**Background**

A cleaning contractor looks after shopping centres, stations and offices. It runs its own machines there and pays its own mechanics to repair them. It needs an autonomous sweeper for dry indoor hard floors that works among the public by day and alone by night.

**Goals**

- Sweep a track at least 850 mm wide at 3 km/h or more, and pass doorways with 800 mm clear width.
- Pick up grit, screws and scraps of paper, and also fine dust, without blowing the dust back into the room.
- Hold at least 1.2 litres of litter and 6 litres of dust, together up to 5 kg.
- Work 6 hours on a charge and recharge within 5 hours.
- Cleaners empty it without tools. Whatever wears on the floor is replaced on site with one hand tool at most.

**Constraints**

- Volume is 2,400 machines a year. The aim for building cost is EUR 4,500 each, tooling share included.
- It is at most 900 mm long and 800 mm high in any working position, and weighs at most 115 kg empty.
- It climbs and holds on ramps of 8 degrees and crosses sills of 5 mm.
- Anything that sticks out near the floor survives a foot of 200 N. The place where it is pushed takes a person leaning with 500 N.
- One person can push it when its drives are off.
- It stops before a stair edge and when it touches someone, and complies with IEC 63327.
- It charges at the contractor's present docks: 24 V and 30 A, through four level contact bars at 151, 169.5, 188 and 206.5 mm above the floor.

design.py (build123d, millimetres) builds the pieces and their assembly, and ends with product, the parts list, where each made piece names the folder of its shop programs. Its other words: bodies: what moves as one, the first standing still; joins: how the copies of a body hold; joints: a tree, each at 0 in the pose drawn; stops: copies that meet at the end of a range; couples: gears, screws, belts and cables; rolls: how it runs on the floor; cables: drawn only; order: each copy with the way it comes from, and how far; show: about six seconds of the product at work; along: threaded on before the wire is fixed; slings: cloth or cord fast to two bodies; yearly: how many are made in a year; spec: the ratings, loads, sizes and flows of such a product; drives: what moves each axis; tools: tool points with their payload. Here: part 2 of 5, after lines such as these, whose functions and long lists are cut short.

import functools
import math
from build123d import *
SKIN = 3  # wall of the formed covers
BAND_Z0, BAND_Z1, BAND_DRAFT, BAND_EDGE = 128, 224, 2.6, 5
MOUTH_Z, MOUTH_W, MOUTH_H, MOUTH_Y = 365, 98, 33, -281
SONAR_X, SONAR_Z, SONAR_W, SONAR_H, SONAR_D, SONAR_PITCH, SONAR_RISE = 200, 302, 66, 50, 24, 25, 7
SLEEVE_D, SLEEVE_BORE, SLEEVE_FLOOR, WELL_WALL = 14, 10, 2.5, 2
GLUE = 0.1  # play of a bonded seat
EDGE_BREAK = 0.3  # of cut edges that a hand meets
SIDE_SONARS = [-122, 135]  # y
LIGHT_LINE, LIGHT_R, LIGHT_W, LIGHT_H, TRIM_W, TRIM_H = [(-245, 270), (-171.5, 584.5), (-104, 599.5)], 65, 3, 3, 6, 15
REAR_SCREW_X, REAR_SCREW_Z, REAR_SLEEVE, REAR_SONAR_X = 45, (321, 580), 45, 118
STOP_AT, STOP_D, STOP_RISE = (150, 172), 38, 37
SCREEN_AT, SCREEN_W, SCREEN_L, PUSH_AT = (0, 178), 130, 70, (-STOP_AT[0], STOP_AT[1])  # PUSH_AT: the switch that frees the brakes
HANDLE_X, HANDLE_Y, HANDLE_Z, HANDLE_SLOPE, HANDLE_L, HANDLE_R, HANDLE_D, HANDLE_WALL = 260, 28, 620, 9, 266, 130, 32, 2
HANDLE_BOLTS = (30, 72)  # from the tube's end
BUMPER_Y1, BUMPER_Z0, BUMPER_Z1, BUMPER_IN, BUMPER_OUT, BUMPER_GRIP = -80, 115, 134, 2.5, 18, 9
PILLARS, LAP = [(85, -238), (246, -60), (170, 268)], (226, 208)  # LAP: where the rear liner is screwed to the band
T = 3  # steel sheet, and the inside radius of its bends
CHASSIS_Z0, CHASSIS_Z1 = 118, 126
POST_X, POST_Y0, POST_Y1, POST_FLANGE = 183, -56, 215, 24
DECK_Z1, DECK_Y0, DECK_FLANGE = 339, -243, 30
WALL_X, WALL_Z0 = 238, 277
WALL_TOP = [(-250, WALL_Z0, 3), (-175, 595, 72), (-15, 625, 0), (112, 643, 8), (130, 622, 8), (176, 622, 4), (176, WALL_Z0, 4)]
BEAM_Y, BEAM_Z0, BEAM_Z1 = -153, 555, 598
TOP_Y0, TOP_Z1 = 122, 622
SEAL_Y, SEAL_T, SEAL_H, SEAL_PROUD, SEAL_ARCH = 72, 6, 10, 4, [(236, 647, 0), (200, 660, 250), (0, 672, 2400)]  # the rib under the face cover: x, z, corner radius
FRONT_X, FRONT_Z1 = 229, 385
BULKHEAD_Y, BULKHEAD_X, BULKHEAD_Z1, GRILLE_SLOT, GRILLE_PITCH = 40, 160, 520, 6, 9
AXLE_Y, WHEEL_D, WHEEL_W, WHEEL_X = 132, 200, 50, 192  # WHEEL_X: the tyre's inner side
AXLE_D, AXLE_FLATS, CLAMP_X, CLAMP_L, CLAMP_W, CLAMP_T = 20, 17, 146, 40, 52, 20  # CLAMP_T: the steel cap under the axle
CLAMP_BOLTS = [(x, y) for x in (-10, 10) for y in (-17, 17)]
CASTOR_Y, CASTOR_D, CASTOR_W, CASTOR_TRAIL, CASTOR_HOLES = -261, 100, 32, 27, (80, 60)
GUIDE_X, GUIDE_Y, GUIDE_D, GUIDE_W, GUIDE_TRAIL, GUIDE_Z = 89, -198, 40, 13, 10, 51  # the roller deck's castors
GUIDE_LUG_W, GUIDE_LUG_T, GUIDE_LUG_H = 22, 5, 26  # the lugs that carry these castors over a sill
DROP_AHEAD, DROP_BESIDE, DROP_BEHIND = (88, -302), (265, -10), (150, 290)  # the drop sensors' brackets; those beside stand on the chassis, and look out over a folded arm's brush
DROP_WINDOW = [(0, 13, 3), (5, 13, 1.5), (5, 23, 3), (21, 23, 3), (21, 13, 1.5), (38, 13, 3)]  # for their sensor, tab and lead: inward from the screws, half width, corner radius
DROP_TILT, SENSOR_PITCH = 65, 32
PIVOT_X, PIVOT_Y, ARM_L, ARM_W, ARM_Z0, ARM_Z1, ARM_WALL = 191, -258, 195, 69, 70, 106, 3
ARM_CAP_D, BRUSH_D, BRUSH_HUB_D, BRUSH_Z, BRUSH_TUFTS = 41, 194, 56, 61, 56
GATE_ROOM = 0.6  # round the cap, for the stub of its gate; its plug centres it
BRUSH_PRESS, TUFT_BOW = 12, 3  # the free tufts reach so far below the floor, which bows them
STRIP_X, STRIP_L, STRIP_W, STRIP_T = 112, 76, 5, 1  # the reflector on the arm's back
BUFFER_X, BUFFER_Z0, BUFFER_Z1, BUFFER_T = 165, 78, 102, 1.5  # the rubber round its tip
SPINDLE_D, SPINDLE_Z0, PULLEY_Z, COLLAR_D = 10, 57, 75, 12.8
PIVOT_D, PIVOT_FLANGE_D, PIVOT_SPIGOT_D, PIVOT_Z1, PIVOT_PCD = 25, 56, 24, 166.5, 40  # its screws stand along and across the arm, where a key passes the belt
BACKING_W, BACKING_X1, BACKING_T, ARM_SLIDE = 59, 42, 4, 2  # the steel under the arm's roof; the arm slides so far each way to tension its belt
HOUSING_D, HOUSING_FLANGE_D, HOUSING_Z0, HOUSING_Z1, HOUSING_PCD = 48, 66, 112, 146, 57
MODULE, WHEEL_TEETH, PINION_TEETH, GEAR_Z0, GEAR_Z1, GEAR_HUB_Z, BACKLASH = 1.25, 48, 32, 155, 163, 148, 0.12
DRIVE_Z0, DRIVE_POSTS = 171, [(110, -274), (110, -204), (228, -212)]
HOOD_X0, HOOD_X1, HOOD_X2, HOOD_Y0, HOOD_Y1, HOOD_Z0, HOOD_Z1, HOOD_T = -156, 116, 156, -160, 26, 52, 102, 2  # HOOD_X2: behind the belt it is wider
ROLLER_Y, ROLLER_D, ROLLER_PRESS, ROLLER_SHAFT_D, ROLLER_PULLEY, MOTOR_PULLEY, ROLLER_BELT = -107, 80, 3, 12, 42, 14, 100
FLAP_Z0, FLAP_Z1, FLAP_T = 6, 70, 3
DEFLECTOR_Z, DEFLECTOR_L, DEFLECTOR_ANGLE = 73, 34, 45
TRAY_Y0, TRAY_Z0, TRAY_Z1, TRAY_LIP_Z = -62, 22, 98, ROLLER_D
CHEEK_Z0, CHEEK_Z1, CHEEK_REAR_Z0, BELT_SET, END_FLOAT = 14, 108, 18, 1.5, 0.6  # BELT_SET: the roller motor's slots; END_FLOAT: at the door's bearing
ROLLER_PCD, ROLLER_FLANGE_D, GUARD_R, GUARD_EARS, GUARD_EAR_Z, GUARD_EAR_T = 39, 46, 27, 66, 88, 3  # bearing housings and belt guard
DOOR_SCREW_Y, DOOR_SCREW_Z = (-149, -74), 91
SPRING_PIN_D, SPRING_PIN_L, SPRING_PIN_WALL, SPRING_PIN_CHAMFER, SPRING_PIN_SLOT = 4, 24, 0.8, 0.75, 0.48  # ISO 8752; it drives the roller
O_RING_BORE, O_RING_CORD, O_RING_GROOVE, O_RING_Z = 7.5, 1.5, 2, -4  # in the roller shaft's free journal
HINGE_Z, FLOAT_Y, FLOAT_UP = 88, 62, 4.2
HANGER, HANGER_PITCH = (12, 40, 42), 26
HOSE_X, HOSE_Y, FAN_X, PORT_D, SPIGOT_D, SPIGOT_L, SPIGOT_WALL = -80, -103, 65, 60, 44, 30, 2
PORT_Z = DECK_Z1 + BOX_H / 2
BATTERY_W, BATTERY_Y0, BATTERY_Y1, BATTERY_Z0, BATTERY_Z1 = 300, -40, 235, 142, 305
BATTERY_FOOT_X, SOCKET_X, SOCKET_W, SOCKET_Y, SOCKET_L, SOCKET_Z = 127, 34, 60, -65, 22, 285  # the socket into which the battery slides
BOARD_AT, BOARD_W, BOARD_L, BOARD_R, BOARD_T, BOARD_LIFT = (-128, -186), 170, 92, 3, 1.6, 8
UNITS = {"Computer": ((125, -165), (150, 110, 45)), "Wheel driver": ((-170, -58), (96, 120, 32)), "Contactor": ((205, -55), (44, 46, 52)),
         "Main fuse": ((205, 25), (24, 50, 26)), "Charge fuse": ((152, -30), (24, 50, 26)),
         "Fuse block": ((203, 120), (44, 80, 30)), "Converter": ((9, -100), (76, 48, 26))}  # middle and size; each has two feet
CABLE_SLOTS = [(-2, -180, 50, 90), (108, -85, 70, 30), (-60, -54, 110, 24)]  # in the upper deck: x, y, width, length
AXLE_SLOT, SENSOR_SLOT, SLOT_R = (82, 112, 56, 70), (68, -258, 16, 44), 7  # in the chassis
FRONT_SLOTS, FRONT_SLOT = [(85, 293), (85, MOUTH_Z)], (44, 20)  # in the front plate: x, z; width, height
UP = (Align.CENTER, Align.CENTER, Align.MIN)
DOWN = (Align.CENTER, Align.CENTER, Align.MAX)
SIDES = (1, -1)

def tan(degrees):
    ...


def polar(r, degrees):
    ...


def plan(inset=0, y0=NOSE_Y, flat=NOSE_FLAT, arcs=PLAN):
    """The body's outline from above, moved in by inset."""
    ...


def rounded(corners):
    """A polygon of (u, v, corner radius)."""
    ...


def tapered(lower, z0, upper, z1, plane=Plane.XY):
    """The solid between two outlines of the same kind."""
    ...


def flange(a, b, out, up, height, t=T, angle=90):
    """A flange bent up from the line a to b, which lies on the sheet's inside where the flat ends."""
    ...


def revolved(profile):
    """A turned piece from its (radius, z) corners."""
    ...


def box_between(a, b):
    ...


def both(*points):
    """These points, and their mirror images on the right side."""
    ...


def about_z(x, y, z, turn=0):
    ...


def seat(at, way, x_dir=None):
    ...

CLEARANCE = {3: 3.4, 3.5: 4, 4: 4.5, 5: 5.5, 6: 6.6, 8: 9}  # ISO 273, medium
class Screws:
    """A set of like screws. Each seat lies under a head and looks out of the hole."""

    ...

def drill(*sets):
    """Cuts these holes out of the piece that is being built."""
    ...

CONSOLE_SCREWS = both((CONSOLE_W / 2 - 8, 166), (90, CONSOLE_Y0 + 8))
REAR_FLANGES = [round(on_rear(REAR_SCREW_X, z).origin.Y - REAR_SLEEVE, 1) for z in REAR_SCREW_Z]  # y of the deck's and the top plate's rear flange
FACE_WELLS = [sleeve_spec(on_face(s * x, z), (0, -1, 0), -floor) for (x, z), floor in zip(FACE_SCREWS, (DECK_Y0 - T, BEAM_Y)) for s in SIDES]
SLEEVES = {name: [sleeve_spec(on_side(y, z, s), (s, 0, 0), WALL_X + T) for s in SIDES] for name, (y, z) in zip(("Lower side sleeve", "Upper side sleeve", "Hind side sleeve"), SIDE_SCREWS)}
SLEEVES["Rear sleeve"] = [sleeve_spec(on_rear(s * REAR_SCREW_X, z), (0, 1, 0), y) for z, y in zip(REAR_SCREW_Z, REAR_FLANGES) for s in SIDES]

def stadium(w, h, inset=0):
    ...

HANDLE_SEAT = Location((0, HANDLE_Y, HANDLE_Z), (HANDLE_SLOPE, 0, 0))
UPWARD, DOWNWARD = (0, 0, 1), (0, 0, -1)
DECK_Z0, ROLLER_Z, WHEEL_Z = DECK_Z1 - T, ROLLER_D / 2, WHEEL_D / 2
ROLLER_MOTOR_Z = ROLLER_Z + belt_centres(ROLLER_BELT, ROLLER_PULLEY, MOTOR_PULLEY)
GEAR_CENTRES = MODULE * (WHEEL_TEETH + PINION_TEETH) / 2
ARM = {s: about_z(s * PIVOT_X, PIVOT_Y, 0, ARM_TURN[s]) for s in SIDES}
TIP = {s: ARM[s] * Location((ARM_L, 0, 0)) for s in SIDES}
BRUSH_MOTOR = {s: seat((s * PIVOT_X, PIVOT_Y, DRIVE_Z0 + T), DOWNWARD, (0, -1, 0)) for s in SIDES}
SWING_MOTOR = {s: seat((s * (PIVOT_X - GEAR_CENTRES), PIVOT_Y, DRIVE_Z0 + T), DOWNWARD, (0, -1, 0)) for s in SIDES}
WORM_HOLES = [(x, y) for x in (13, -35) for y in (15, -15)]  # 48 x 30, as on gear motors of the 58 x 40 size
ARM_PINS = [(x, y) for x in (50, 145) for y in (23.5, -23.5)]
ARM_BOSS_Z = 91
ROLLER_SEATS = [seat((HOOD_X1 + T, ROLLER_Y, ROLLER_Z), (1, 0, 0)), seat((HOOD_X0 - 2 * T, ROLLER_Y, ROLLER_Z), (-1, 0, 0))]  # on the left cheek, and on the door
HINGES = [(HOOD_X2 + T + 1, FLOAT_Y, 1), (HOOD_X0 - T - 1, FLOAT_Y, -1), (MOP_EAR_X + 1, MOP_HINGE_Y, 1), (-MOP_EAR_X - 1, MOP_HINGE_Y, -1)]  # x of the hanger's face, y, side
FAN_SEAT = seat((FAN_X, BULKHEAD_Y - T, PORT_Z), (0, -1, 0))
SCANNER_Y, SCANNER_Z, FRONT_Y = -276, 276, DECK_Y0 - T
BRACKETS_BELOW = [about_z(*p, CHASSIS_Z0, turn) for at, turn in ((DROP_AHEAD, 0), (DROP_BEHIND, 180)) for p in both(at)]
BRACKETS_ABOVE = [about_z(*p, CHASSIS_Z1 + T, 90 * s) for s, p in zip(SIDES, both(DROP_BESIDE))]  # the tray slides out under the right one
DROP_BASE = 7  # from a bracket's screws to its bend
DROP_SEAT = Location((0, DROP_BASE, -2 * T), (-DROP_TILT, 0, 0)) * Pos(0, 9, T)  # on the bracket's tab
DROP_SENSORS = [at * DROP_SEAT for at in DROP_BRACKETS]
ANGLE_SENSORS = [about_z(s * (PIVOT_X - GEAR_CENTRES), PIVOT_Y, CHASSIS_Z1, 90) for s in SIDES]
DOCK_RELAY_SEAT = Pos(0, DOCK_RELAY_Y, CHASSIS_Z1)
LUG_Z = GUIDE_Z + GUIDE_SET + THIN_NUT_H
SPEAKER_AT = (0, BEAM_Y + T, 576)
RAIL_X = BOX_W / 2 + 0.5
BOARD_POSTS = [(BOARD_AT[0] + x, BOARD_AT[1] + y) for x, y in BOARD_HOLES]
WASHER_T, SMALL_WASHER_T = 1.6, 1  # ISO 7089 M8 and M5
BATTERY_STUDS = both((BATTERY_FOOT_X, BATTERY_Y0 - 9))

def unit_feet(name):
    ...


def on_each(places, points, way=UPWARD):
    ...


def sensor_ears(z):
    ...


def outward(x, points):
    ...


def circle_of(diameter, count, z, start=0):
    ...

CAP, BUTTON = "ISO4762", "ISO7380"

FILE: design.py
SCREWS = {
    "Axle bolt": Screws(CAP, 8, 55, both(*((CLAMP_X + CLAMP_L / 2 + x, AXLE_Y + y, WHEEL_Z - AXLE_FLATS / 2 - CLAMP_T - WASHER_T) for x, y in CLAMP_BOLTS)), DOWNWARD),
    "Castor screw": Screws(BUTTON, 8, 10, both(*((CASTOR_HOLES[0] / 2, CASTOR_Y + s * CASTOR_HOLES[1] / 2, CHASSIS_Z0 - 2.5) for s in SIDES)), DOWNWARD),
    "Hanger screw": Screws(CAP, 5, 50, [(x + s * HANGER[0] / 2, y + k * HANGER_PITCH / 2, CHASSIS_Z0 - HANGER[2]) for x, y, s in HINGES for k in SIDES], DOWNWARD),
    "Drop bracket screw": Screws(BUTTON, 3, 8, on_each(BRACKETS_BELOW, sensor_ears(-T), DOWNWARD) + on_each(BRACKETS_ABOVE, sensor_ears(0))),
    "Drop sensor screw": Screws(BUTTON, 3, 6, on_each(DROP_SENSORS, sensor_ears(-2), DOWNWARD)),
    "Angle sensor screw": Screws(BUTTON, 3, 8, on_each(ANGLE_SENSORS, sensor_ears(3))),
    "Dock relay screw": Screws(BUTTON, 3, 8, on_each([DOCK_RELAY_SEAT], [(*p, 3) for p in unit_feet("Contactor")])),
    "Pivot housing screw": Screws(CAP, 4, 25, on_each([about_z(s * PIVOT_X, PIVOT_Y, 0, 90 - 90 * s) for s in SIDES], circle_of(HOUSING_PCD, 3, HOUSING_Z1))),
    "Arm screw": Screws(CAP, 4, 12, on_each(ARM.values(), circle_of(PIVOT_PCD, 4, ARM_Z1 - ARM_WALL - BACKING_T), DOWNWARD)),
    "Arm cover screw": Screws("TAPPING", 3.5, 13, on_each(ARM.values(), [(*p, ARM_BOSS_Z - 2.5) for p in ARM_PINS], DOWNWARD)),
    "Brush screw": Screws(BUTTON, 5, 10, [at * seat((0, 0, SPINDLE_Z0 - 3), DOWNWARD) for s in SIDES for at in (ARM[s], TIP[s])]),
    "Gear motor screw": Screws(BUTTON, 4, 8, on_each([m[s] for s in SIDES for m in (BRUSH_MOTOR, SWING_MOTOR)], [(*p, T) for p in WORM_HOLES])),
    "Drive plate screw": Screws(BUTTON, 5, 10, both(*((*p, DRIVE_Z0 + T) for p in DRIVE_POSTS)), UPWARD),
    "Roller bearing screw": Screws(BUTTON, 3, 8, on_each(ROLLER_SEATS, circle_of(ROLLER_PCD, 3, 4, 90))),
    "Roller motor screw": Screws(BUTTON, 4, 8, on_each([seat((HOOD_X1 + T, ROLLER_Y, ROLLER_MOTOR_Z), (1, 0, 0))], circle_of(38, 4, 0, 45))),
    "Belt guard screw": Screws(BUTTON, 3, 6, [(HOOD_X1 + T + GUARD_EAR_T, ROLLER_Y + s * GUARD_EARS / 2, GUARD_EAR_Z) for s in SIDES], (1, 0, 0)),
    "Flap screw": Screws(BUTTON, 3, 8, [(x, HOOD_Y0, FLAP_Z1 - 8) for x in (-140, -50, 50, 108)], (0, -1, 0)),
    "Rear lip screw": Screws(BUTTON, 3, 4, [(x, TRAY_Y0 + 17, TRAY_Z0 - HOOD_T - 2) for x in (-140, -60, 20, 100)], DOWNWARD),
    "Post screw": Screws(BUTTON, 6, 10, both(*((POST_X - 15, y, CHASSIS_Z1 + T) for y in (-40, 20, 195))), UPWARD),
    "Battery screw": Screws(CAP, 6, 10, both((BATTERY_FOOT_X, BATTERY_Y1 + 9, CHASSIS_Z1 + 3)), UPWARD),
    "Socket screw": Screws(BUTTON, 4, 10, [(SOCKET_X + s * 20, SOCKET_Y, DECK_Z1) for s in SIDES], UPWARD),
    "Band screw": Screws(BUTTON, 5, 16, both(*((*p, BAND_Z1 + SKIN + SMALL_WASHER_T) for p in PILLARS[:-1])), UPWARD),
    "Rear band screw": Screws(BUTTON, 5, 16, both(*((*p, BAND_Z1 + SKIN + SMALL_WASHER_T) for p in (PILLARS[-1], LAP))), UPWARD),
    "Deck screw": Screws(BUTTON, 6, 12, both((POST_X - 15, 25, DECK_Z1)), UPWARD),
    "Wall screw": Screws(BUTTON, 5, 10, outward(WALL_X + T, [(-185, 320), (-50, 320), (80, 320), (-136, 566), (-120, 566), (140, 603), (164, 603)])),
    "Front plate screw": Screws(BUTTON, 5, 10, both((60, FRONT_Y, 320), (140, FRONT_Y, 320)), (0, -1, 0)),
    "Scanner screw": Screws(BUTTON, 4, 8, both((18, DECK_Y0, SCANNER_Z + 14)), (0, 1, 0)),
    "Camera screw": Screws(BUTTON, 4, 8, both((22.5, DECK_Y0, MOUTH_Z)), (0, 1, 0)),
    "Speaker screw": Screws(BUTTON, 3, 6, both((40, SPEAKER_AT[1] + 3, SPEAKER_AT[2])), (0, 1, 0)),
    "Bulkhead screw": Screws(BUTTON, 5, 10, [(x, BULKHEAD_Y - 19, DECK_Z1 + T) for x in (-115, -25, 140)], UPWARD),
    "Fan screw": Screws(BUTTON, 5, 12, on_each([FAN_SEAT], circle_of(146, 3, 4, 90))),
    "Rail screw": Screws(BUTTON, 6, 16, both(*((POST_X - 15, y, DECK_Z1 + T) for y in (70, 200))), UPWARD),
    "Unit screw": Screws(BUTTON, 3, 6, [(at[0] + x, at[1] + y, DECK_Z1 + 3) for name, (at, _) in UNITS.items() for x, y in unit_feet(name)], UPWARD),
    "Board screw": Screws(CAP, 3, 6, [(*p, DECK_Z1 + BOARD_LIFT + BOARD_T) for p in BOARD_POSTS], UPWARD),
    "Console screw": Screws(BUTTON, 5, 12, [(*p, TOP_Z1 + SKIN + SMALL_WASHER_T) for p in CONSOLE_SCREWS], UPWARD),
    "Handle bolt": Screws(CAP, 8, 20, [HANDLE_SEAT * seat((s * (HANDLE_X - math.sqrt((HANDLE_D / 2 - HANDLE_WALL) ** 2 - 6.5 ** 2)), y, 0), (s, 0, 0)) for s in SIDES for y in HANDLE_BOLTS]),
    "Cover screw": Screws(CAP, 5, 10, [at * Location((0, 0, SLEEVE_FLOOR)) for places in (FACE_WELLS, *SLEEVES.values()) for _, _, at in places]),
}
DOOR_SCREWS = Screws("THUMB", 5, 10, [(HOOD_X0 - 2 * T, y, DOOR_SCREW_Z) for y in DOOR_SCREW_Y], (-1, 0, 0))


def clear(*names):
    return [hole for name in names for hole in SCREWS[name].clear]


def tapped(*names):
    return [hole for name in names for hole in SCREWS[name].tapped]


def nutted(*names):
    return [hole for name in names for hole in SCREWS[name].nutted]


# Sheet of 3 mm is tapped for M3 only; larger screws go into weld nuts. For each set: what it clamps, and the sheet of each nut
POSTS, WALLS = ["Left post-1", "Right post-1"], ["Wall-1", "Wall-2"]
NUTTED = {"Wall screw": (T, (["Upper deck-1"] * 3 + ["Top beam-1"] * 2 + ["Top plate-1"] * 2) * 2), "Front plate screw": (T, ["Upper deck-1"] * 4),
          "Bulkhead screw": (T, ["Upper deck-1"] * 3), "Fan screw": (4, ["Bulkhead-1"] * 3), "Console screw": (SKIN + SMALL_WASHER_T, ["Top plate-1"] * 4),
          "Cover screw": (SLEEVE_FLOOR, ["Front plate-1"] * 2 + ["Top beam-1"] * 2 + WALLS * 3 + ["Upper deck-1"] * 2 + ["Top plate-1"] * 2),
          "Deck screw": (T, POSTS), "Rail screw": (2 * T, sorted(POSTS * 2))}
WELDED_NUTS = {nut: [(at * Location((0, 0, -grip - T), (180, 0, 0)), host) for name, (grip, hosts) in NUTTED.items() if SCREWS[name].d == d for at, host in zip(SCREWS[name].seats, hosts)]
               for nut, d in (("Weld nut", 5), ("Post nut", 6))}
WELDED_NUTS["Weld nut"] += [(at * Location((0, 0, -2 * T), (180, 0, 0)), "Right cheek-1") for at in DOOR_SCREWS.seats]


# ======================================================================== Frame
def make_chassis():  # its edge carries the bumper
    rim, body = plan(-BUMPER_GRIP), plan(5)
    corners = DROP_WINDOW + [(u, -v, r) for u, v, r in DROP_WINDOW[::-1]]
    windows = [rounded([(s * (DROP_BESIDE[0] - u), DROP_BESIDE[1] + s * v, r) for u, v, r in corners]) for s in SIDES]
    with BuildPart() as chassis:
        with BuildSketch(Plane.XY.offset(CHASSIS_Z0)):
            add(rim)
            with Locations((0, BUMPER_Y1)):
                Rectangle(700, 500, align=(Align.CENTER, Align.MIN), mode=Mode.SUBTRACT)
            add(body)
            with Locations(*both((WHEEL_X + 96, AXLE_Y))):
                RectangleRounded(200, WHEEL_D + 12, 8, mode=Mode.SUBTRACT)
            with Locations((80, ROLLER_Y + 2)):
                RectangleRounded(166, 82, 8, mode=Mode.SUBTRACT)  # the roller's motor and belt rise through here
            with Locations((HOSE_X, HOSE_Y)):
                Circle(38, mode=Mode.SUBTRACT)
            with Locations(*both((PIVOT_X, PIVOT_Y))):
                Circle(HOUSING_D / 2 + 0.15, mode=Mode.SUBTRACT)
            for x, y, w, l in (AXLE_SLOT, SENSOR_SLOT):  # leads of the wheels; of the bumper and the drop sensors
                with Locations(*both((x, y))):
                    RectangleRounded(w, l, SLOT_R, mode=Mode.SUBTRACT)
            with Locations(*both(*PILLARS, *DRIVE_POSTS), *BATTERY_STUDS):
                Circle(2.5, mode=Mode.SUBTRACT)
            add(windows, mode=Mode.SUBTRACT)
        extrude(amount=CHASSIS_Z1 - CHASSIS_Z0, dir=UPWARD)
        drill(tapped("Axle bolt", "Castor screw", "Hanger screw", "Drop bracket screw", "Angle sensor screw", "Dock relay screw", "Pivot housing screw", "Post screw", "Battery screw"))
    return chassis.part


def make_post(side=1):  # a channel beside the battery
    x, z0, z1 = side * (POST_X - T), CHASSIS_Z1 + 2 * T, DECK_Z0 - 2 * T
    with BuildPart() as post:
        add(box_between((x, POST_Y0, z0), (side * POST_X, POST_Y1, z1)))
        for z, out in ((z0, DOWNWARD), (z1, UPWARD)):
            add(flange((x, POST_Y0, z), (x, POST_Y1, z), out, (-side, 0, 0), POST_FLANGE - T))
        with BuildSketch(Plane.YZ):
            with Locations((-5, 235)):
                RectangleRounded(50, 90, 15)  # cable window
        extrude(amount=side * 200, mode=Mode.SUBTRACT)
        drill(clear("Post screw", "Hanger screw", "Unit screw"), nutted("Deck screw", "Rail screw"))
    return post.part


def make_upper_deck():
    x, y0, y1, z = WALL_X - 2 * T, DECK_Y0 + 2 * T, REAR_FLANGES[0] - 2 * T, DECK_Z0
    half = [(x - 30, y0), (x - 30, y0 + 4), (x - 4, y0 + 4), (x - 4, -200), (x, -200), (x, 110), (x - 4, 110), (x - 4, 190, 10), (175, y1 - 4, 10), (90, y1 - 4), (90, y1)]
    outline = rounded(half + [(-p[0], *p[1:]) for p in half[::-1]])
    with BuildPart() as deck:
        extrude(Plane.XY.offset(z) * outline, amount=T, dir=UPWARD)
        for s in SIDES:
            add(flange((s * x, -200, z), (s * x, 110, z), (s, 0, 0), DOWNWARD, DECK_FLANGE - T))
        add(flange((30 - x, y0, z), (x - 30, y0, z), (0, -1, 0), DOWNWARD, DECK_FLANGE - T))
        add(flange((-90, y1, z), (90, y1, z), (0, 1, 0), DOWNWARD, DECK_FLANGE - T))
        with BuildSketch(Plane.XY.offset(z)):
            with Locations((HOSE_X, HOSE_Y)):
                Circle(32)
            for u, v, w, l in CABLE_SLOTS:
                with Locations((u, v)):
                    RectangleRounded(w, l, SLOT_R)
            with Locations(*(tuple(at.position)[:2] for at in SCREWS["Battery screw"].seats)):
                Circle(5)  # for the driver
            with Locations(*BOARD_POSTS):
                Circle(1.5)
        extrude(amount=T, mode=Mode.SUBTRACT)
        drill(clear("Deck screw", "Rail screw", "Socket screw"), tapped("Unit screw"), nutted("Wall screw", "Front plate screw", "Bulkhead screw", "Cover screw"))
    return deck.part


LIGHT_LEAD = tuple((a + b) / 2 for a, b in zip(*LIGHT_LINE[:2]))


def make_wall():
    """The dark plate behind each seam, drawn on the left."""
    outline = rounded(WALL_TOP)
    with BuildPart() as wall:
        with BuildSketch(Plane.YZ.offset(WALL_X)):
            add(outline)
            with Locations((-85, 440), (60, 440)):
                RectangleRounded(105, 150, 25, mode=Mode.SUBTRACT)
            with Locations(*((y, SONAR_Z) for y in SIDE_SONARS)):
                SlotOverall(56, 30, mode=Mode.SUBTRACT)  # for the ultrasonic sensors' plugs
            with Locations(LIGHT_LEAD):
                Circle(2.75, mode=Mode.SUBTRACT)
        extrude(amount=T, dir=(1, 0, 0))
        drill(clear("Wall screw", "Handle bolt"), nutted("Cover screw"))
    return wall.part


def make_front_plate():
    with BuildPart() as plate:
        with BuildSketch(Plane.XZ.offset(-DECK_Y0)):
            with Locations((0, (WALL_Z0 + FRONT_Z1) / 2)):
                RectangleRounded(2 * FRONT_X, FRONT_Z1 - WALL_Z0, 6)
            with Locations(*both((SONAR_X - 10, SONAR_Z - 8)), *FRONT_SLOTS):
                RectangleRounded(*FRONT_SLOT, SLOT_R, mode=Mode.SUBTRACT)  # cable ways
        extrude(amount=T)
        drill(clear("Front plate screw", "Scanner screw", "Camera screw"), nutted("Cover screw"))
    return plate.part


def make_top_beam():
    x, y = WALL_X - 2 * T, BEAM_Y + T
    with BuildPart() as beam:
        add(box_between((-x, BEAM_Y, BEAM_Z0), (x, y, BEAM_Z1)))
        for s in SIDES:
            add(flange((s * x, y, BEAM_Z0), (s * x, y, BEAM_Z1), (s, 0, 0), (0, 1, 0), 40))
        drill(nutted("Wall screw", "Cover screw"), tapped("Speaker screw"))
    return beam.part


def under_arch(rise=0):
    """The outline of the top plate's rib, as it stands across the robot, with its top so much higher."""
    half = [(SEAL_ARCH[0][0], TOP_Z1 + 2 * T, 0), *((x, z + rise, r) for x, z, r in SEAL_ARCH)]
    return Plane.XZ.offset(-SEAL_Y) * rounded(half + [(-x, z, r) for x, z, r in half[-2::-1]])


def make_top_plate():  # its front edge is bent up to a rib that backs the face cover
    x, y0, y1, z, rib = WALL_X - 2 * T, SEAL_Y + 2 * T, REAR_FLANGES[1] - 2 * T, TOP_Z1 - T, SEAL_ARCH[0][0]
    half = [(rib, y0), (rib, TOP_Y0, 1), (x, TOP_Y0), (x, 176), (182, 176), (182, 215, 20), (140, y1 - 4, 10), (70, y1 - 4), (70, y1)]
    outline, arch = rounded(half + [(-p[0], *p[1:]) for p in half[::-1]]), under_arch()
    with BuildPart() as plate:
        extrude(Plane.XY.offset(z) * outline, amount=T, dir=UPWARD)
        for s in SIDES:
            add(flange((s * x, TOP_Y0 + 6, z), (s * x, 176, z), (s, 0, 0), DOWNWARD, DECK_FLANGE - T))
        add(flange((-70, y1, z), (70, y1, z), (0, 1, 0), DOWNWARD, z - REAR_SCREW_Z[1] + 10))
        add(flange((-rib, y0, TOP_Z1), (rib, y0, TOP_Z1), (0, -1, 0), UPWARD, 2 * T))
        extrude(arch, amount=T, dir=(0, 1, 0))
        with Locations(*((*p, z) for p in (STOP_AT, PUSH_AT, SCREEN_AT))):
            Cylinder(20, 4 * T, mode=Mode.SUBTRACT)
        drill(nutted("Wall screw", "Cover screw", "Console screw"))
    return plate.part


def make_top_seal():
    """A sponge strip on the rib's face. The face cover presses it from 10 to 8 mm."""
    top, foot = under_arch(SEAL_PROUD), under_arch(SEAL_PROUD - SEAL_H)
    with BuildPart() as seal:
        extrude(top, amount=SEAL_T, dir=(0, -1, 0))
        extrude(foot, amount=SEAL_T, dir=(0, -1, 0), mode=Mode.SUBTRACT)
    return seal.part


def make_bulkhead():  # the dust box docks on it
    y, z = BULKHEAD_Y - T, DECK_Z1 + 2 * T
    with BuildPart() as bulkhead:
        add(box_between((-BULKHEAD_X, y, z), (BULKHEAD_X, BULKHEAD_Y, BULKHEAD_Z1)))
        fillet(bulkhead.edges().filter_by(Axis.Y).group_by(Axis.Z)[-1], 10)
        add(flange((-BULKHEAD_X, y, z), (BULKHEAD_X, y, z), DOWNWARD, (0, -1, 0), 25))
        with BuildSketch(Plane.XZ.offset(-y)):
            with Locations((HOSE_X, PORT_Z)):
                Circle((SPIGOT_D - 3) / 2)
            for x in (GRILLE_PITCH * (k - 2.5) for k in range(6)):  # keeps fingers from the fan
                with Locations((FAN_X + x, PORT_Z)):
                    SlotOverall(round(2 * math.sqrt((PORT_D / 2) ** 2 - x ** 2)), GRILLE_SLOT, rotation=90)
        extrude(amount=T, dir=(0, 1, 0), mode=Mode.SUBTRACT)
        drill(clear("Bulkhead screw"), nutted("Fan screw"))
    return bulkhead.part


def make_rail(side=1):  # guides the dust box
    x, z = side * (RAIL_X + 2 * T), DECK_Z1 + T
    with BuildPart() as rail:
        add(box_between((x, 45, DECK_Z1), (side * (POST_X - 6), 242, z)))
        add(flange((x, 45, z), (x, 242, z), (-side, 0, 0), UPWARD, 30))
        drill(clear("Rail screw"))
    return rail.part


SADDLE_H = CHASSIS_Z0 - WHEEL_Z
SADDLE_HALF = [(AXLE_D / 2 + 0.2, AXLE_FLATS / 2), (AXLE_D / 2 + 0.2, 1 - AXLE_FLATS / 2), (CLAMP_W / 2, 1 - AXLE_FLATS / 2), (CLAMP_W / 2, SADDLE_H - 1), (CLAMP_W / 2 - 1, SADDLE_H)]
SADDLE_SECTION = SADDLE_HALF + [(-y, z) for y, z in SADDLE_HALF[::-1]]


def make_axle_saddle():
    """Holds a hub motor's axle, which lies along x, against the chassis; sawn from an extrusion."""
    outline = rounded(SADDLE_SECTION)
    with BuildPart() as saddle:
        extrude(Plane.YZ * outline, amount=CLAMP_L / 2, both=True)
        with Locations(*CLAMP_BOLTS):
            Hole(CLEARANCE[8] / 2)
    return saddle.part


def make_axle_cap():
    with BuildPart() as cap:
        Box(CLAMP_L, CLAMP_W, CLAMP_T, align=DOWN)
        with Locations(*CLAMP_BOLTS):
            Hole(CLEARANCE[8] / 2)
    return cap.part


def make_drop_bracket():
    """Aims a drop sensor toward -y; its top lies on z = 0."""
    x = SENSOR_PITCH / 2 + 6
    with BuildPart() as bracket:
        add(box_between((-x, -DROP_BASE, -T), (x, DROP_BASE, 0)))
        add(flange((-x, DROP_BASE, -T), (x, DROP_BASE, -T), (0, 1, 0), DOWNWARD, 19, angle=DROP_TILT))
        for at, d in ((Pos(), CLEARANCE[3]), (DROP_SEAT, 3)):
            with Locations(at), GridLocations(SENSOR_PITCH, 0, 2, 1):
                Cylinder(d / 2, 2 * T + 1, mode=Mode.SUBTRACT)
    return bracket.part


def make_hanger():
    """Carries a hinge of the roller deck or the mop; its top lies on z = 0."""
    with BuildPart() as hanger:
        Box(*HANGER, align=DOWN)
        with GridLocations(0, HANGER_PITCH, 1, 2):
            Hole(CLEARANCE[5] / 2)
        with Locations(seat((0, 0, HINGE_Z - CHASSIS_Z0), (1, 0, 0))):
            Hole(3)
    return hanger.part


# ======================================================================== Arms
def arm_outline(inset=0):
    with BuildSketch() as outline:
        with Locations((ARM_L / 2, 0)):
            SlotCenterToCenter(ARM_L, ARM_W - 2 * inset)
    return outline.sketch


def arm_body(depth=0):
    z0, z1 = ARM_Z0 - depth, ARM_Z1 - depth
    lower, upper = (arm_outline(depth + (z - ARM_Z0) * tan(1)) for z in (z0, z1))
    with BuildPart() as body:
        add(tapered(lower, z0, upper, z1))
        fillet(body.faces().sort_by(Axis.Z)[-1].edges(), 3.5 - depth * 0.8)
    return body.part


def boss(x, y, z_root, z_tip, d, draft=1):
    """A round boss or core pin of diameter d at its tip, wider toward its root."""
    way = 1 if z_tip > z_root else -1
    return Solid.make_cone(d / 2 + abs(z_tip - z_root) * tan(draft), d / 2, abs(z_tip - z_root), Plane((x, y, z_root), z_dir=(0, 0, way)))


TIP_BEARING_Z, COVER_BEARING_Z, ROOT_BEARING_Z = 96, 69, ARM_Z1 - ARM_WALL + 0.5
TIGHT = 0.01  # a turned seat is so much smaller than its bearing; a moulded one is wider, and the bearing is bonded in


def make_arm_housing():
    outside, inside, roof = arm_body(), arm_body(ARM_WALL), ARM_Z1 - ARM_WALL
    with BuildPart() as arm:
        add(outside)
        add(inside, mode=Mode.SUBTRACT)
        add([boss(x, y, roof + 1, ARM_BOSS_Z, 7) for x, y in ARM_PINS])
        add(boss(ARM_L, 0, roof + 1, TIP_BEARING_Z + 0.5, 24.5))
        drill([boss(x, y, ARM_BOSS_Z - 1, roof, 2.7, 0.5) for x, y in ARM_PINS])
        with Locations((ARM_L, 0, TIP_BEARING_Z + 6)):
            Cylinder((19 + GLUE) / 2, 10, align=DOWN, mode=Mode.SUBTRACT)  # seat of a 698 bearing
            Cylinder(15 / 2, 10, align=UP, mode=Mode.SUBTRACT)
        with Locations((ARM_L, 0, ARM_Z1)):
            Cylinder(ARM_CAP_D / 2 + GATE_ROOM, 2, mode=Mode.SUBTRACT)
        with BuildSketch(Plane.XY.offset(ARM_Z1)):
            with Locations((STRIP_X, 0)):
                SlotOverall(STRIP_L + 0.4, STRIP_W + 0.4)
        extrude(amount=0.2 - STRIP_T, mode=Mode.SUBTRACT)
        with BuildSketch(Plane.XY.offset(ARM_Z1)):  # slots under the pivot's flange
            SlotCenterToCenter(2 * ARM_SLIDE, PIVOT_SPIGOT_D + 0.3)
            with PolarLocations(PIVOT_PCD / 2, 4, rotate=False):
                SlotCenterToCenter(2 * ARM_SLIDE, CLEARANCE[4])
        extrude(amount=-ARM_WALL, mode=Mode.SUBTRACT)
    return arm.part


def make_arm_backing():
    """Clamps the arm's roof to the pivot, and takes a foot's load from the side walls to the screws."""
    x, y = BACKING_W / 2 - ARM_SLIDE, BACKING_W / 2
    outline = rounded([(-x, -y, y - 1), (BACKING_X1, -y, 4), (BACKING_X1, y, 4), (-x, y, y - 1)])
    with BuildPart() as backing:
        extrude(Plane.XY.offset(ARM_Z1 - ARM_WALL) * outline, amount=BACKING_T, dir=DOWNWARD)
        with Locations((0, 0, ARM_Z1 - ARM_WALL)):
            Hole(COLLAR_D / 2 + 1.6, BACKING_T)
            with PolarLocations(PIVOT_PCD / 2, 4):
                Hole(CLEARANCE[4] / 2, BACKING_T)
    return backing.part


def make_arm_reflector():
    with BuildPart() as strip:
        extrude(stadium(STRIP_L, STRIP_W), amount=STRIP_T)
    return strip.part


def make_arm_buffer():
    outside, inside = (tapered(*(v for z in (BUFFER_Z0, BUFFER_Z1) for v in (arm_outline((z - ARM_Z0) * tan(1) - t), z))) for t in (BUFFER_T, 0))
    with BuildPart() as buffer:
        add(outside)
        add(inside, mode=Mode.SUBTRACT)
        split(bisect_by=Plane.YZ.offset(BUFFER_X))
    return buffer.part


def arm_cover_wells():
    return [boss(x, y, ARM_Z0 - ARM_WALL - 1, ARM_BOSS_Z - 2.5, 7.4, 0.6) for x, y in ARM_PINS]


def make_arm_cover():
    z0, lip = ARM_Z0 - ARM_WALL, ARM_WALL + 0.15
    with BuildPart() as cover:
        add(tapered(arm_outline(0.34), z0, arm_outline(0.3), ARM_Z0))
        add(tapered(arm_outline(lip), ARM_Z0, arm_outline(lip + 0.1), ARM_Z0 + 2.5))  # the lip that locates it
        add(tapered(arm_outline(lip + 1.8), ARM_Z0, arm_outline(lip + 1.7), ARM_Z0 + 3), mode=Mode.SUBTRACT)
        add([boss(x, y, z0 + 1, ARM_BOSS_Z, 11, 0.6) for x, y in ARM_PINS])
        add(boss(ARM_L, 0, z0 + 1, COVER_BEARING_Z + 5, 24.5))
        drill(arm_cover_wells(), [Solid.make_cylinder(CLEARANCE[3.5] / 2, 40, Plane((x, y, z0))) for x, y in ARM_PINS])
        with Locations((ARM_L, 0, COVER_BEARING_Z)):
            Cylinder((19 + GLUE) / 2, 10, align=UP, mode=Mode.SUBTRACT)  # seat of a 6800 bearing
            Cylinder(15.5 / 2, 10, mode=Mode.SUBTRACT)
        with BuildSketch(Plane.XY.offset(z0)):
            SlotCenterToCenter(2 * ARM_SLIDE, SPINDLE_D + 2)
        extrude(amount=ARM_WALL, mode=Mode.SUBTRACT)
    return cover.part


def make_arm_cap():
    with BuildPart() as cap:
        add(revolved([(0, 0), (6, 0), (6.05, -2), (7.1, -2), (7.5, -1.4), (7.5, 0), (ARM_CAP_D / 2, 0), (ARM_CAP_D / 2 - 0.1, 1.2), (ARM_CAP_D / 2 - 0.8, 1.8), (0, 1.8)]))
    return cap.part


def pivot_profile():
    r, seat_r, bore, z0, z1, groove = PIVOT_D / 2, (19 - TIGHT) / 2, 8, ROOT_BEARING_Z, PIVOT_Z1, GEAR_Z1 + 0.05
    return [(seat_r + 0.3, z0), (PIVOT_SPIGOT_D / 2 - 0.5, z0), (PIVOT_SPIGOT_D / 2, z0 + 0.5), (PIVOT_SPIGOT_D / 2, ARM_Z1), (PIVOT_FLANGE_D / 2, ARM_Z1),
            (PIVOT_FLANGE_D / 2, ARM_Z1 + 5), (14.2, ARM_Z1 + 5), (14.2, HOUSING_Z0 + 1), (r, HOUSING_Z0 + 1),
            (r, groove), (23.9 / 2, groove), (23.9 / 2, groove + 1.3), (r, groove + 1.3),  # DIN 471 25
            (r, z1 - 0.5), (r - 0.5, z1), (seat_r + 0.3, z1), (seat_r, z1 - 0.3), (seat_r, z1 - 5), (bore, z1 - 5), (bore, z0 + 5), (seat_r, z0 + 5), (seat_r, z0 + 0.3)]


def pivot_housing_profile():
    r, seat_r, z0, z1 = HOUSING_D / 2, (37 - TIGHT) / 2, HOUSING_Z0, HOUSING_Z1
    return [(seat_r + 0.4, z0), (r - 0.6, z0), (r, z0 + 0.6), (r, CHASSIS_Z1), (HOUSING_FLANGE_D / 2, CHASSIS_Z1), (HOUSING_FLANGE_D / 2, z1), (seat_r + 0.4, z1),
            (seat_r, z1 - 0.4), (seat_r, z1 - 7), (16.5, z1 - 7), (16.5, z0 + 8), (seat_r, z0 + 8), (seat_r, z0 + 0.4)]


BRUSH_THREAD = 11  # depth of the M5 thread in a spindle's end
INNER_SPINDLE_Z1, DRIVE_END_D = DRIVE_Z0 + 28, 8


def inner_spindle_profile():
    r, z0, z1, groove = SPINDLE_D / 2, SPINDLE_Z0, INNER_SPINDLE_Z1, PIVOT_Z1 + 0.05
    return [(0, z0), (r - 0.4, z0), (r, z0 + 0.4), (r, ROOT_BEARING_Z - 2), (COLLAR_D / 2, ROOT_BEARING_Z - 2), (COLLAR_D / 2, ROOT_BEARING_Z), (r, ROOT_BEARING_Z),
            (r, groove), (9.6 / 2, groove), (9.6 / 2, groove + 1.1), (r, groove + 1.1),  # DIN 471 10
            (r, groove + 2.5), (r - 0.5, groove + 3), (DRIVE_END_D / 2, groove + 3), (DRIVE_END_D / 2, z1 - 0.5), (DRIVE_END_D / 2 - 0.5, z1), (0, z1)]

def outer_spindle_profile():
    r, z0, z1, collar = SPINDLE_D / 2, SPINDLE_Z0, TIP_BEARING_Z + 6, COVER_BEARING_Z + 5.1
    return [(0, z0), (r - 0.4, z0), (r, z0 + 0.4), (r, collar), (COLLAR_D / 2, collar), (COLLAR_D / 2, PULLEY_Z), (r, PULLEY_Z),
            (r, TIP_BEARING_Z - 0.5), (r - 0.3, TIP_BEARING_Z - 0.2), (4, TIP_BEARING_Z - 0.2), (4, z1 - 0.4), (3.6, z1), (0, z1)]


def gear_profile(teeth, bore, hub, step=()):
    tip = MODULE * (teeth + 2) / 2
    z0 = step[1] if step else GEAR_HUB_Z
    foot = [(step[0], z0), (step[0], GEAR_HUB_Z)] if step else []
    return [(bore / 2 + 0.4, z0), *foot, (hub / 2, GEAR_HUB_Z), (hub / 2, GEAR_Z0), (tip, GEAR_Z0), (tip, GEAR_Z1), (bore / 2 + 0.4, GEAR_Z1), (bore / 2, GEAR_Z1 - 0.4), (bore / 2, z0 + 0.4)]


WHEEL_PROFILE, PINION_PROFILE = gear_profile(WHEEL_TEETH, PIVOT_D + 0.02, 38, (14.2, HOUSING_Z1)), gear_profile(PINION_TEETH, DRIVE_END_D + 0.02, 22)
GRUB_Z = (GEAR_HUB_Z + GEAR_Z0) / 2
FLATS = {"Pivot": [(PIVOT_D / 2 - 1, GRUB_Z - 4, GRUB_Z + 4)],  # distance from the axis toward +x, from z, to z
         "Inner spindle": [(4.2, SPINDLE_Z0, BRUSH_Z + 6), (4.5, PULLEY_Z, PULLEY_Z + 8), (3, DRIVE_Z0 + 2, INNER_SPINDLE_Z1)],
         "Outer spindle": [(4.2, SPINDLE_Z0, BRUSH_Z + 6), (4.5, PULLEY_Z + 1, PULLEY_Z + 8)]}


def flats(name):
    return [box_between((x, -20, z0), (20, 20, z1)) for x, z0, z1 in FLATS[name]]


def make_pivot():
    with BuildPart() as pivot:
        add(revolved(pivot_profile()))
        with Locations((0, 0, ARM_Z1)), PolarLocations(PIVOT_PCD / 2, 4):
            Cylinder(2, 12, mode=Mode.SUBTRACT)
        drill(flats("Pivot"))
    return pivot.part


def make_pivot_housing():
    with BuildPart() as housing:
        add(revolved(pivot_housing_profile()))
        with Locations((0, 0, HOUSING_Z1)), PolarLocations(HOUSING_PCD / 2, 3):
            Hole(CLEARANCE[4] / 2, HOUSING_Z1 - CHASSIS_Z1 + 1)
    return housing.part


def make_spindle(name, profile):
    with BuildPart() as spindle:
        add(revolved(profile))
        add(revolved([(0, SPINDLE_Z0), (2.5, SPINDLE_Z0), (2.5, SPINDLE_Z0 + BRUSH_THREAD), (2.1, SPINDLE_Z0 + BRUSH_THREAD),
                      (2.1, SPINDLE_Z0 + BRUSH_THREAD + 2), (0, SPINDLE_Z0 + BRUSH_THREAD + 3.26)]), mode=Mode.SUBTRACT)
        drill(flats(name))
    return spindle.part


def make_inner_spindle():
    return make_spindle("Inner spindle", inner_spindle_profile())


def make_outer_spindle():
    return make_spindle("Outer spindle", outer_spindle_profile())


def make_gear(teeth, profile):
    """A spur gear of 20 degrees with a tooth on +x, and an M4 set screw in its hub."""
    pitch = MODULE * teeth / 2
    base, tip, root = pitch * math.cos(math.radians(20)), pitch + MODULE, pitch - 1.25 * MODULE
    involute = lambda r: math.degrees(math.tan(math.acos(min(base / r, 1))) - math.acos(min(base / r, 1)))
    half_gap = lambda r: 90 / teeth + math.degrees(BACKLASH / 2 / pitch) - involute(pitch) + involute(r)
    with BuildSketch() as gap:
        with BuildLine():
            left, right = ([polar(r, s * half_gap(r)) for r in (root, pitch, tip + 0.3)] for s in SIDES)
            ThreePointArc(*left)
            ThreePointArc(*right)
            Line(left[0], right[0])
            Line(left[2], right[2])
        make_face()
    with BuildPart() as gear:
        add(revolved(profile))
        with BuildSketch(Plane.XY.offset(GEAR_Z0)):
            with PolarLocations(0, teeth, 180 / teeth):
                add(gap.sketch)
        extrude(amount=GEAR_Z1 - GEAR_Z0, dir=UPWARD, mode=Mode.SUBTRACT)
        with Locations(seat((0, 0, GRUB_Z), (1, 0, 0))):
            Cylinder(2, 30, align=UP, mode=Mode.SUBTRACT)
    return gear.part


def make_swing_wheel():
    return make_gear(WHEEL_TEETH, WHEEL_PROFILE)


def make_swing_pinion():
    return make_gear(PINION_TEETH, PINION_PROFILE)


def make_drive_plate():
    """Carries an arm's two gear motors; drawn on the left."""
    outline = rounded([(100, -283, 8), (205, -283, 20), (238, -245, 20), (238, -196, 8), (100, -196, 8)])
    with BuildPart() as plate:
        extrude(Plane.XY.offset(DRIVE_Z0) * outline, amount=T, dir=UPWARD)
        with Locations((PIVOT_X, PIVOT_Y), (PIVOT_X - GEAR_CENTRES, PIVOT_Y)):
            Cylinder(7.1, 400, mode=Mode.SUBTRACT)
        drill(clear("Gear motor screw", "Drive plate screw"))
    return plate.part


def make_brush_hub():
    with BuildPart() as hub:
        add(revolved([(2.75, SPINDLE_Z0 - 3), (9, SPINDLE_Z0 - 3), (10, BRUSH_Z), (BRUSH_HUB_D / 2 - 1, BRUSH_Z), (BRUSH_HUB_D / 2, BRUSH_Z + 1), (BRUSH_HUB_D / 2, BRUSH_Z + 5.2), (2.75, BRUSH_Z + 5.2)]))
        with BuildSketch(Plane.XY.offset(SPINDLE_Z0)):
            Circle(SPINDLE_D / 2 + 0.05)
            with Locations((4.25, 0)):
                Rectangle(4, 12, align=(Align.MIN, Align.CENTER), mode=Mode.SUBTRACT)
        extrude(amount=12, mode=Mode.SUBTRACT)
    return hub.part


def tuft(a, b, d):
    a, b = Vector(a), Vector(b)
    return Solid.make_cylinder(d / 2, (b - a).length, Plane(a, z_dir=b - a))


def make_brush_bristles():
    """Drawn as the floor bends and splays the tufts: free, they end BRUSH_PRESS lower."""
    root, tip = Vector(BRUSH_HUB_D / 2 - 2, 0, BRUSH_Z - 1), Vector(BRUSH_D / 2 - 0.5, 0, 0.77)
    path = Edge.make_three_point_arc(root, (root + tip) / 2 + Vector(0, 1, 0).cross(tip - root).normalized() * TUFT_BOW, tip)
    bowed = Solid.sweep(Face(Wire.make_circle(0.9, Plane(root, z_dir=path % 0))), path)
    with BuildPart() as bristles:
        add(revolved([(16, BRUSH_Z - 3), (BRUSH_HUB_D / 2 - 0.5, BRUSH_Z - 3), (BRUSH_HUB_D / 2 - 0.5, BRUSH_Z), (16, BRUSH_Z)]))
        with PolarLocations(0, BRUSH_TUFTS):
            add(bowed)
    return bristles.part


# ======================================================================== Roller deck and mop
HOOD_Y = HOOD_Y0 + HOOD_T
BUSH_D = 10


def across(y, z, d):
    """A round opening along x, through the whole deck."""
    return [Solid.make_cylinder(d / 2, 400, Plane((-200, y, z), z_dir=(1, 0, 0)))]


CHEEK_TAIL = [(40, CHEEK_Z1), (78, CHASSIS_Z0 - 3, 2), (92, CHASSIS_Z0 - 3, 2), (92, 96, 8), (70, 72, 10), (HOOD_Y1 + 6, 66, 6), (HOOD_Y1 + 6, CHEEK_REAR_Z0, 4)]
HOUSING_SEAT_D = 32.3


def make_left_cheek():
    """Carries the roller and its motor, and steps out behind the belt to give the tray its length."""
    y0, y1, (z0, z1), top = TRAY_Y0 - 2 * T, TRAY_Y0 + 2 * T, (CHEEK_REAR_Z0, CHEEK_Z1), ROLLER_MOTOR_Z + 30
    front = rounded([(y0, z1), (y0, z0), (y0 - 4, z0), (ROLLER_Y + 20, CHEEK_Z0, 20), (ROLLER_Y - 30, CHEEK_Z0, 20), (HOOD_Y, ROLLER_Z), (HOOD_Y, HOOD_Z1),
                     (ROLLER_Y - 32, HOOD_Z1), (ROLLER_Y - 32, top, 28), (ROLLER_Y + 32, top, 28), (ROLLER_Y + 32, z1)])
    rear = rounded([(y1, z0), (y1, z1), *CHEEK_TAIL])
    with BuildPart() as cheek:
        with BuildSketch(Plane.YZ.offset(HOOD_X1)):
            add(front)
            with Locations((ROLLER_Y, ROLLER_MOTOR_Z)):
                SlotCenterToCenter(BELT_SET, 25.2, rotation=90, mode=Mode.SUBTRACT)  # the motor slides up to tension its belt
                with PolarLocations(19, 4, 45, rotate=False):
                    SlotCenterToCenter(BELT_SET, CLEARANCE[4], rotation=90, mode=Mode.SUBTRACT)
        extrude(amount=T, dir=(1, 0, 0))
        add(flange((HOOD_X1 + T, y0, z0), (HOOD_X1 + T, y0, z1), (0, 1, 0), (1, 0, 0), HOOD_X2 - HOOD_X1 - 2 * T))
        add(flange((HOOD_X2 - T, TRAY_Y0, z0), (HOOD_X2 - T, TRAY_Y0, z1), (1, 0, 0), (0, 1, 0), 2 * T))
        extrude(Plane.YZ.offset(HOOD_X2) * rear, amount=T, dir=(1, 0, 0))
        drill(across(ROLLER_Y, ROLLER_Z, HOUSING_SEAT_D), across(FLOAT_Y, HINGE_Z, BUSH_D), tapped("Roller bearing screw", "Belt guard screw"))
    return cheek.part


def make_right_cheek():
    """Roller and tray are drawn out through it, with the right arm spread."""
    outline = rounded([*CHEEK_TAIL, (ROLLER_Y, CHEEK_REAR_Z0), (ROLLER_Y, ROLLER_Z), (HOOD_Y, ROLLER_Z), (HOOD_Y, HOOD_Z1), (TRAY_Y0 - 24, HOOD_Z1), (TRAY_Y0 - 6, CHEEK_Z1)])
    with BuildPart() as cheek:
        with BuildSketch(Plane.YZ.offset(HOOD_X0 - T)):
            add(outline)
            with Locations(((TRAY_Y0 + HOOD_Y1 - HOOD_T) / 2, (TRAY_Z0 + TRAY_Z1 + 1) / 2)):
                RectangleRounded(HOOD_Y1 - HOOD_T - TRAY_Y0, TRAY_Z1 + 1.4 - TRAY_Z0, 1.5, mode=Mode.SUBTRACT)
        extrude(amount=T, dir=(1, 0, 0))
        drill(across(ROLLER_Y, ROLLER_Z, ROLLER_D + 1), across(FLOAT_Y, HINGE_Z, BUSH_D), DOOR_SCREWS.nutted)
    return cheek.part


def make_roller_door():
    """Comes off by two thumb screws, with the roller's right bearing; the roller then slides off its shaft."""
    y1 = TRAY_Y0 - 1.5
    outline = rounded([(HOOD_Y, HOOD_Z1, 6), (y1, HOOD_Z1, 6), (y1, CHEEK_Z0, 12), (ROLLER_Y - 30, CHEEK_Z0, 20), (HOOD_Y, ROLLER_Z, 10)])
    with BuildPart() as door:
        extrude(Plane.YZ.offset(HOOD_X0 - T) * outline, amount=T, dir=(-1, 0, 0))
        drill(across(ROLLER_Y, ROLLER_Z, HOUSING_SEAT_D), tapped("Roller bearing screw"), DOOR_SCREWS.clear)
    return door.part


def make_hood(edge_break=EDGE_BREAK):
    """It is too long for the tumbler: the edges of its outline are brushed in the flat."""
    y, z = HOOD_Y0 + 2 * HOOD_T, HOOD_Z1 - HOOD_T
    roof = rounded([(HOOD_X0, y), (HOOD_X1, y), (HOOD_X1, TRAY_Y0, 2 * T), (HOOD_X2, TRAY_Y0, T), (HOOD_X2, HOOD_Y1), (HOOD_X0, HOOD_Y1)])
    with BuildPart() as hood:
        extrude(Plane.XY.offset(z) * roof, amount=HOOD_T, dir=UPWARD)
        add(flange((HOOD_X0, y, z), (HOOD_X1, y, z), (0, -1, 0), DOWNWARD, z - HOOD_Z0, HOOD_T))
        add(box_between((HOOD_X1, HOOD_Y0, HOOD_Z0), (HOOD_X2 + T, HOOD_Y, z - 8)))  # shields the belt
        if edge_break:
            skin = [f for f in hood.faces() if f.area > 500 and f.area > HOOD_T * f.outer_wire().length / 2]
            edges = [e for f in skin for e in f.edges()]
            chamfer([e for e in edges if edges.count(e) == 1], edge_break)
        with Locations((HOSE_X, HOSE_Y, z)):
            Cylinder(SPIGOT_D / 2 - 1.5, 10, mode=Mode.SUBTRACT)
        drill(clear("Flap screw"))
    return hood.part


def make_tray_floor():
    y = HOOD_Y1 - 2 * HOOD_T
    outline = rounded([(HOOD_X0, TRAY_Y0), (HOOD_X2, TRAY_Y0, T), (HOOD_X2, y), (HOOD_X0, y)])
    with BuildPart() as floor:
        extrude(Plane.XY.offset(TRAY_Z0) * outline, amount=HOOD_T, dir=DOWNWARD)
        add(flange((HOOD_X0, y, TRAY_Z0), (HOOD_X2, y, TRAY_Z0), (0, 1, 0), UPWARD, HOOD_Z1 - HOOD_T - TRAY_Z0, HOOD_T))
        drill(tapped("Rear lip screw"))
    return floor.part


def make_castor_lug():
    x, y, z = GUIDE_LUG_W / 2, HOOD_Y0 - 2 * GUIDE_LUG_T, LUG_Z + GUIDE_LUG_T
    outline = rounded([(-x, y), (-x, GUIDE_Y - x, 10), (x, GUIDE_Y - x, 10), (x, y)])
    with BuildPart() as lug:
        extrude(Plane.XY.offset(LUG_Z) * outline, amount=GUIDE_LUG_T, dir=UPWARD)
        add(flange((-x, y, z), (x, y, z), (0, 1, 0), UPWARD, GUIDE_LUG_H, GUIDE_LUG_T))
        with Locations((0, GUIDE_Y, z)):
            Hole(CLEARANCE[8] / 2)
    return lug.part


def make_spigot():
    with BuildPart() as spigot:
        Cylinder(SPIGOT_D / 2, SPIGOT_L, align=UP)
        Hole(SPIGOT_D / 2 - SPIGOT_WALL)
    return spigot.part


LIP_X0, LIP_X1 = HOOD_X0 + 0.5, HOOD_X1 - 0.5  # flap, deflector and rear lip fit between the cheeks


def make_flap():
    with BuildPart() as flap:
        add(box_between((LIP_X0, HOOD_Y, FLAP_Z0), (LIP_X1, HOOD_Y + FLAP_T, FLAP_Z1)))
        fillet(flap.edges().filter_by(Axis.Y), 2)
        drill(clear("Flap screw"))
    return flap.part


def make_flap_bar():
    """Clamps the flap, and turns the rising litter back over the roller."""
    y = HOOD_Y + FLAP_T + T
    with BuildPart() as bar:
        add(box_between((LIP_X0, y - T, FLAP_Z1 - 16), (LIP_X1, y, DEFLECTOR_Z)))
        add(flange((LIP_X0, y, DEFLECTOR_Z), (LIP_X1, y, DEFLECTOR_Z), UPWARD, (0, 1, 0), DEFLECTOR_L, angle=DEFLECTOR_ANGLE))
        drill(tapped("Flap screw"))
    return bar.part


LIP_Z = TRAY_Z0 - HOOD_T - 6  # where the rear lip leaves its carrier


def make_rear_lip_carrier():
    z = TRAY_Z0 - HOOD_T
    with BuildPart() as carrier:
        add(box_between((LIP_X0, TRAY_Y0, z - 2), (LIP_X1, TRAY_Y0 + 22, z)))
        add(box_between((LIP_X0, TRAY_Y0, LIP_Z), (LIP_X1, TRAY_Y0 + 5, z)))
        add(make_rear_lip(), mode=Mode.SUBTRACT)
        drill(clear("Rear lip screw"))
    return carrier.part


def make_rear_lip():
    """Trails on the floor behind the roller, seals the suction and folds back over a step."""
    y = TRAY_Y0 + 1.5
    with BuildPart() as lip:
        with BuildSketch(Plane.YZ.offset(LIP_X0)):
            with BuildLine():
                RadiusArc((y, LIP_Z), (y + 7, 0.1), -17)
                Line((y + 7, 0.1), (y + 8, 1))
                RadiusArc((y + 8, 1), (y + 2, LIP_Z), 17)
                Line((y + 2, LIP_Z), (y, LIP_Z))
            make_face()
            Polygon((y, LIP_Z), (y + 2, LIP_Z), (y + 2, LIP_Z + 1.5), (y + 2.5, LIP_Z + 1.5), (y + 2.5, LIP_Z + 4), (y - 0.5, LIP_Z + 4), (y - 0.5, LIP_Z + 1.5), (y, LIP_Z + 1.5), align=None)  # its bead
        extrude(amount=LIP_X1 - LIP_X0, dir=(1, 0, 0))
    return lip.part


ROLLER_SPAN = HOOD_X1 - HOOD_X0 + T + 1  # between the inner rings of its bearings
ROLLER_SEAT = seat((HOOD_X0 - T - 0.5, ROLLER_Y, ROLLER_Z), (1, 0, 0), DOWNWARD)
ROLLER_PULLEY_X = HOOD_X1 + T + 29.7  # the end of its hub
DRIVE_PIN_Z, SLIP = ROLLER_SPAN - 9, 0.03  # the door's bearing slips off a journal that is so much under size
FLATS["Roller shaft"] = [(4.5, ROLLER_SPAN + 23, ROLLER_SPAN + 33)]


def roller_shaft_profile():
    """The free journal has a groove for an O-ring, which grips the door bearing's inner ring so that it doesn't creep."""
    r, journal, tight, root, z1 = ROLLER_SHAFT_D / 2, (10 - SLIP) / 2, 5 + TIGHT / 2, O_RING_BORE / 2, ROLLER_SPAN + 33
    z2, z3 = O_RING_Z - O_RING_GROOVE / 2, O_RING_Z + O_RING_GROOVE / 2
    return [(0, -9), (journal - 1, -9), (journal, -7.5), (journal, z2), (root, z2), (root, z3), (journal, z3), (journal, END_FLOAT), (r - 0.5, END_FLOAT), (r, END_FLOAT + 0.5),
            (r, ROLLER_SPAN), (tight, ROLLER_SPAN), (tight, ROLLER_SPAN + 8), (5, ROLLER_SPAN + 9), (5, z1 - 0.5), (4.5, z1), (0, z1)]


def make_roller_shaft():
    """Stays in the left bearing when the roller comes off."""
    with BuildPart() as shaft:
        add(revolved(roller_shaft_profile()))
        with Locations(seat((0, 0, DRIVE_PIN_Z), (1, 0, 0))):
            Hole(SPRING_PIN_D / 2)
        drill(flats("Roller shaft"))
    return shaft.part


ROLLER_HOUSING_PROFILE = [(13.3, -2.5), (15.6, -2.5), (16, -2.1), (16, 0), (ROLLER_FLANGE_D / 2, 0), (ROLLER_FLANGE_D / 2, 4), (16, 4), (16, 8), (10.5, 8), (10.5, 5.5),
                          (13 - TIGHT / 2, 5.5), (13 - TIGHT / 2, -2.2)]  # for a 6000 bearing


def make_roller_bearing_housing():
    with BuildPart() as housing:
        add(revolved(ROLLER_HOUSING_PROFILE))
        with PolarLocations(ROLLER_PCD / 2, 3, 90):
            Hole(CLEARANCE[3] / 2)
    return housing.part
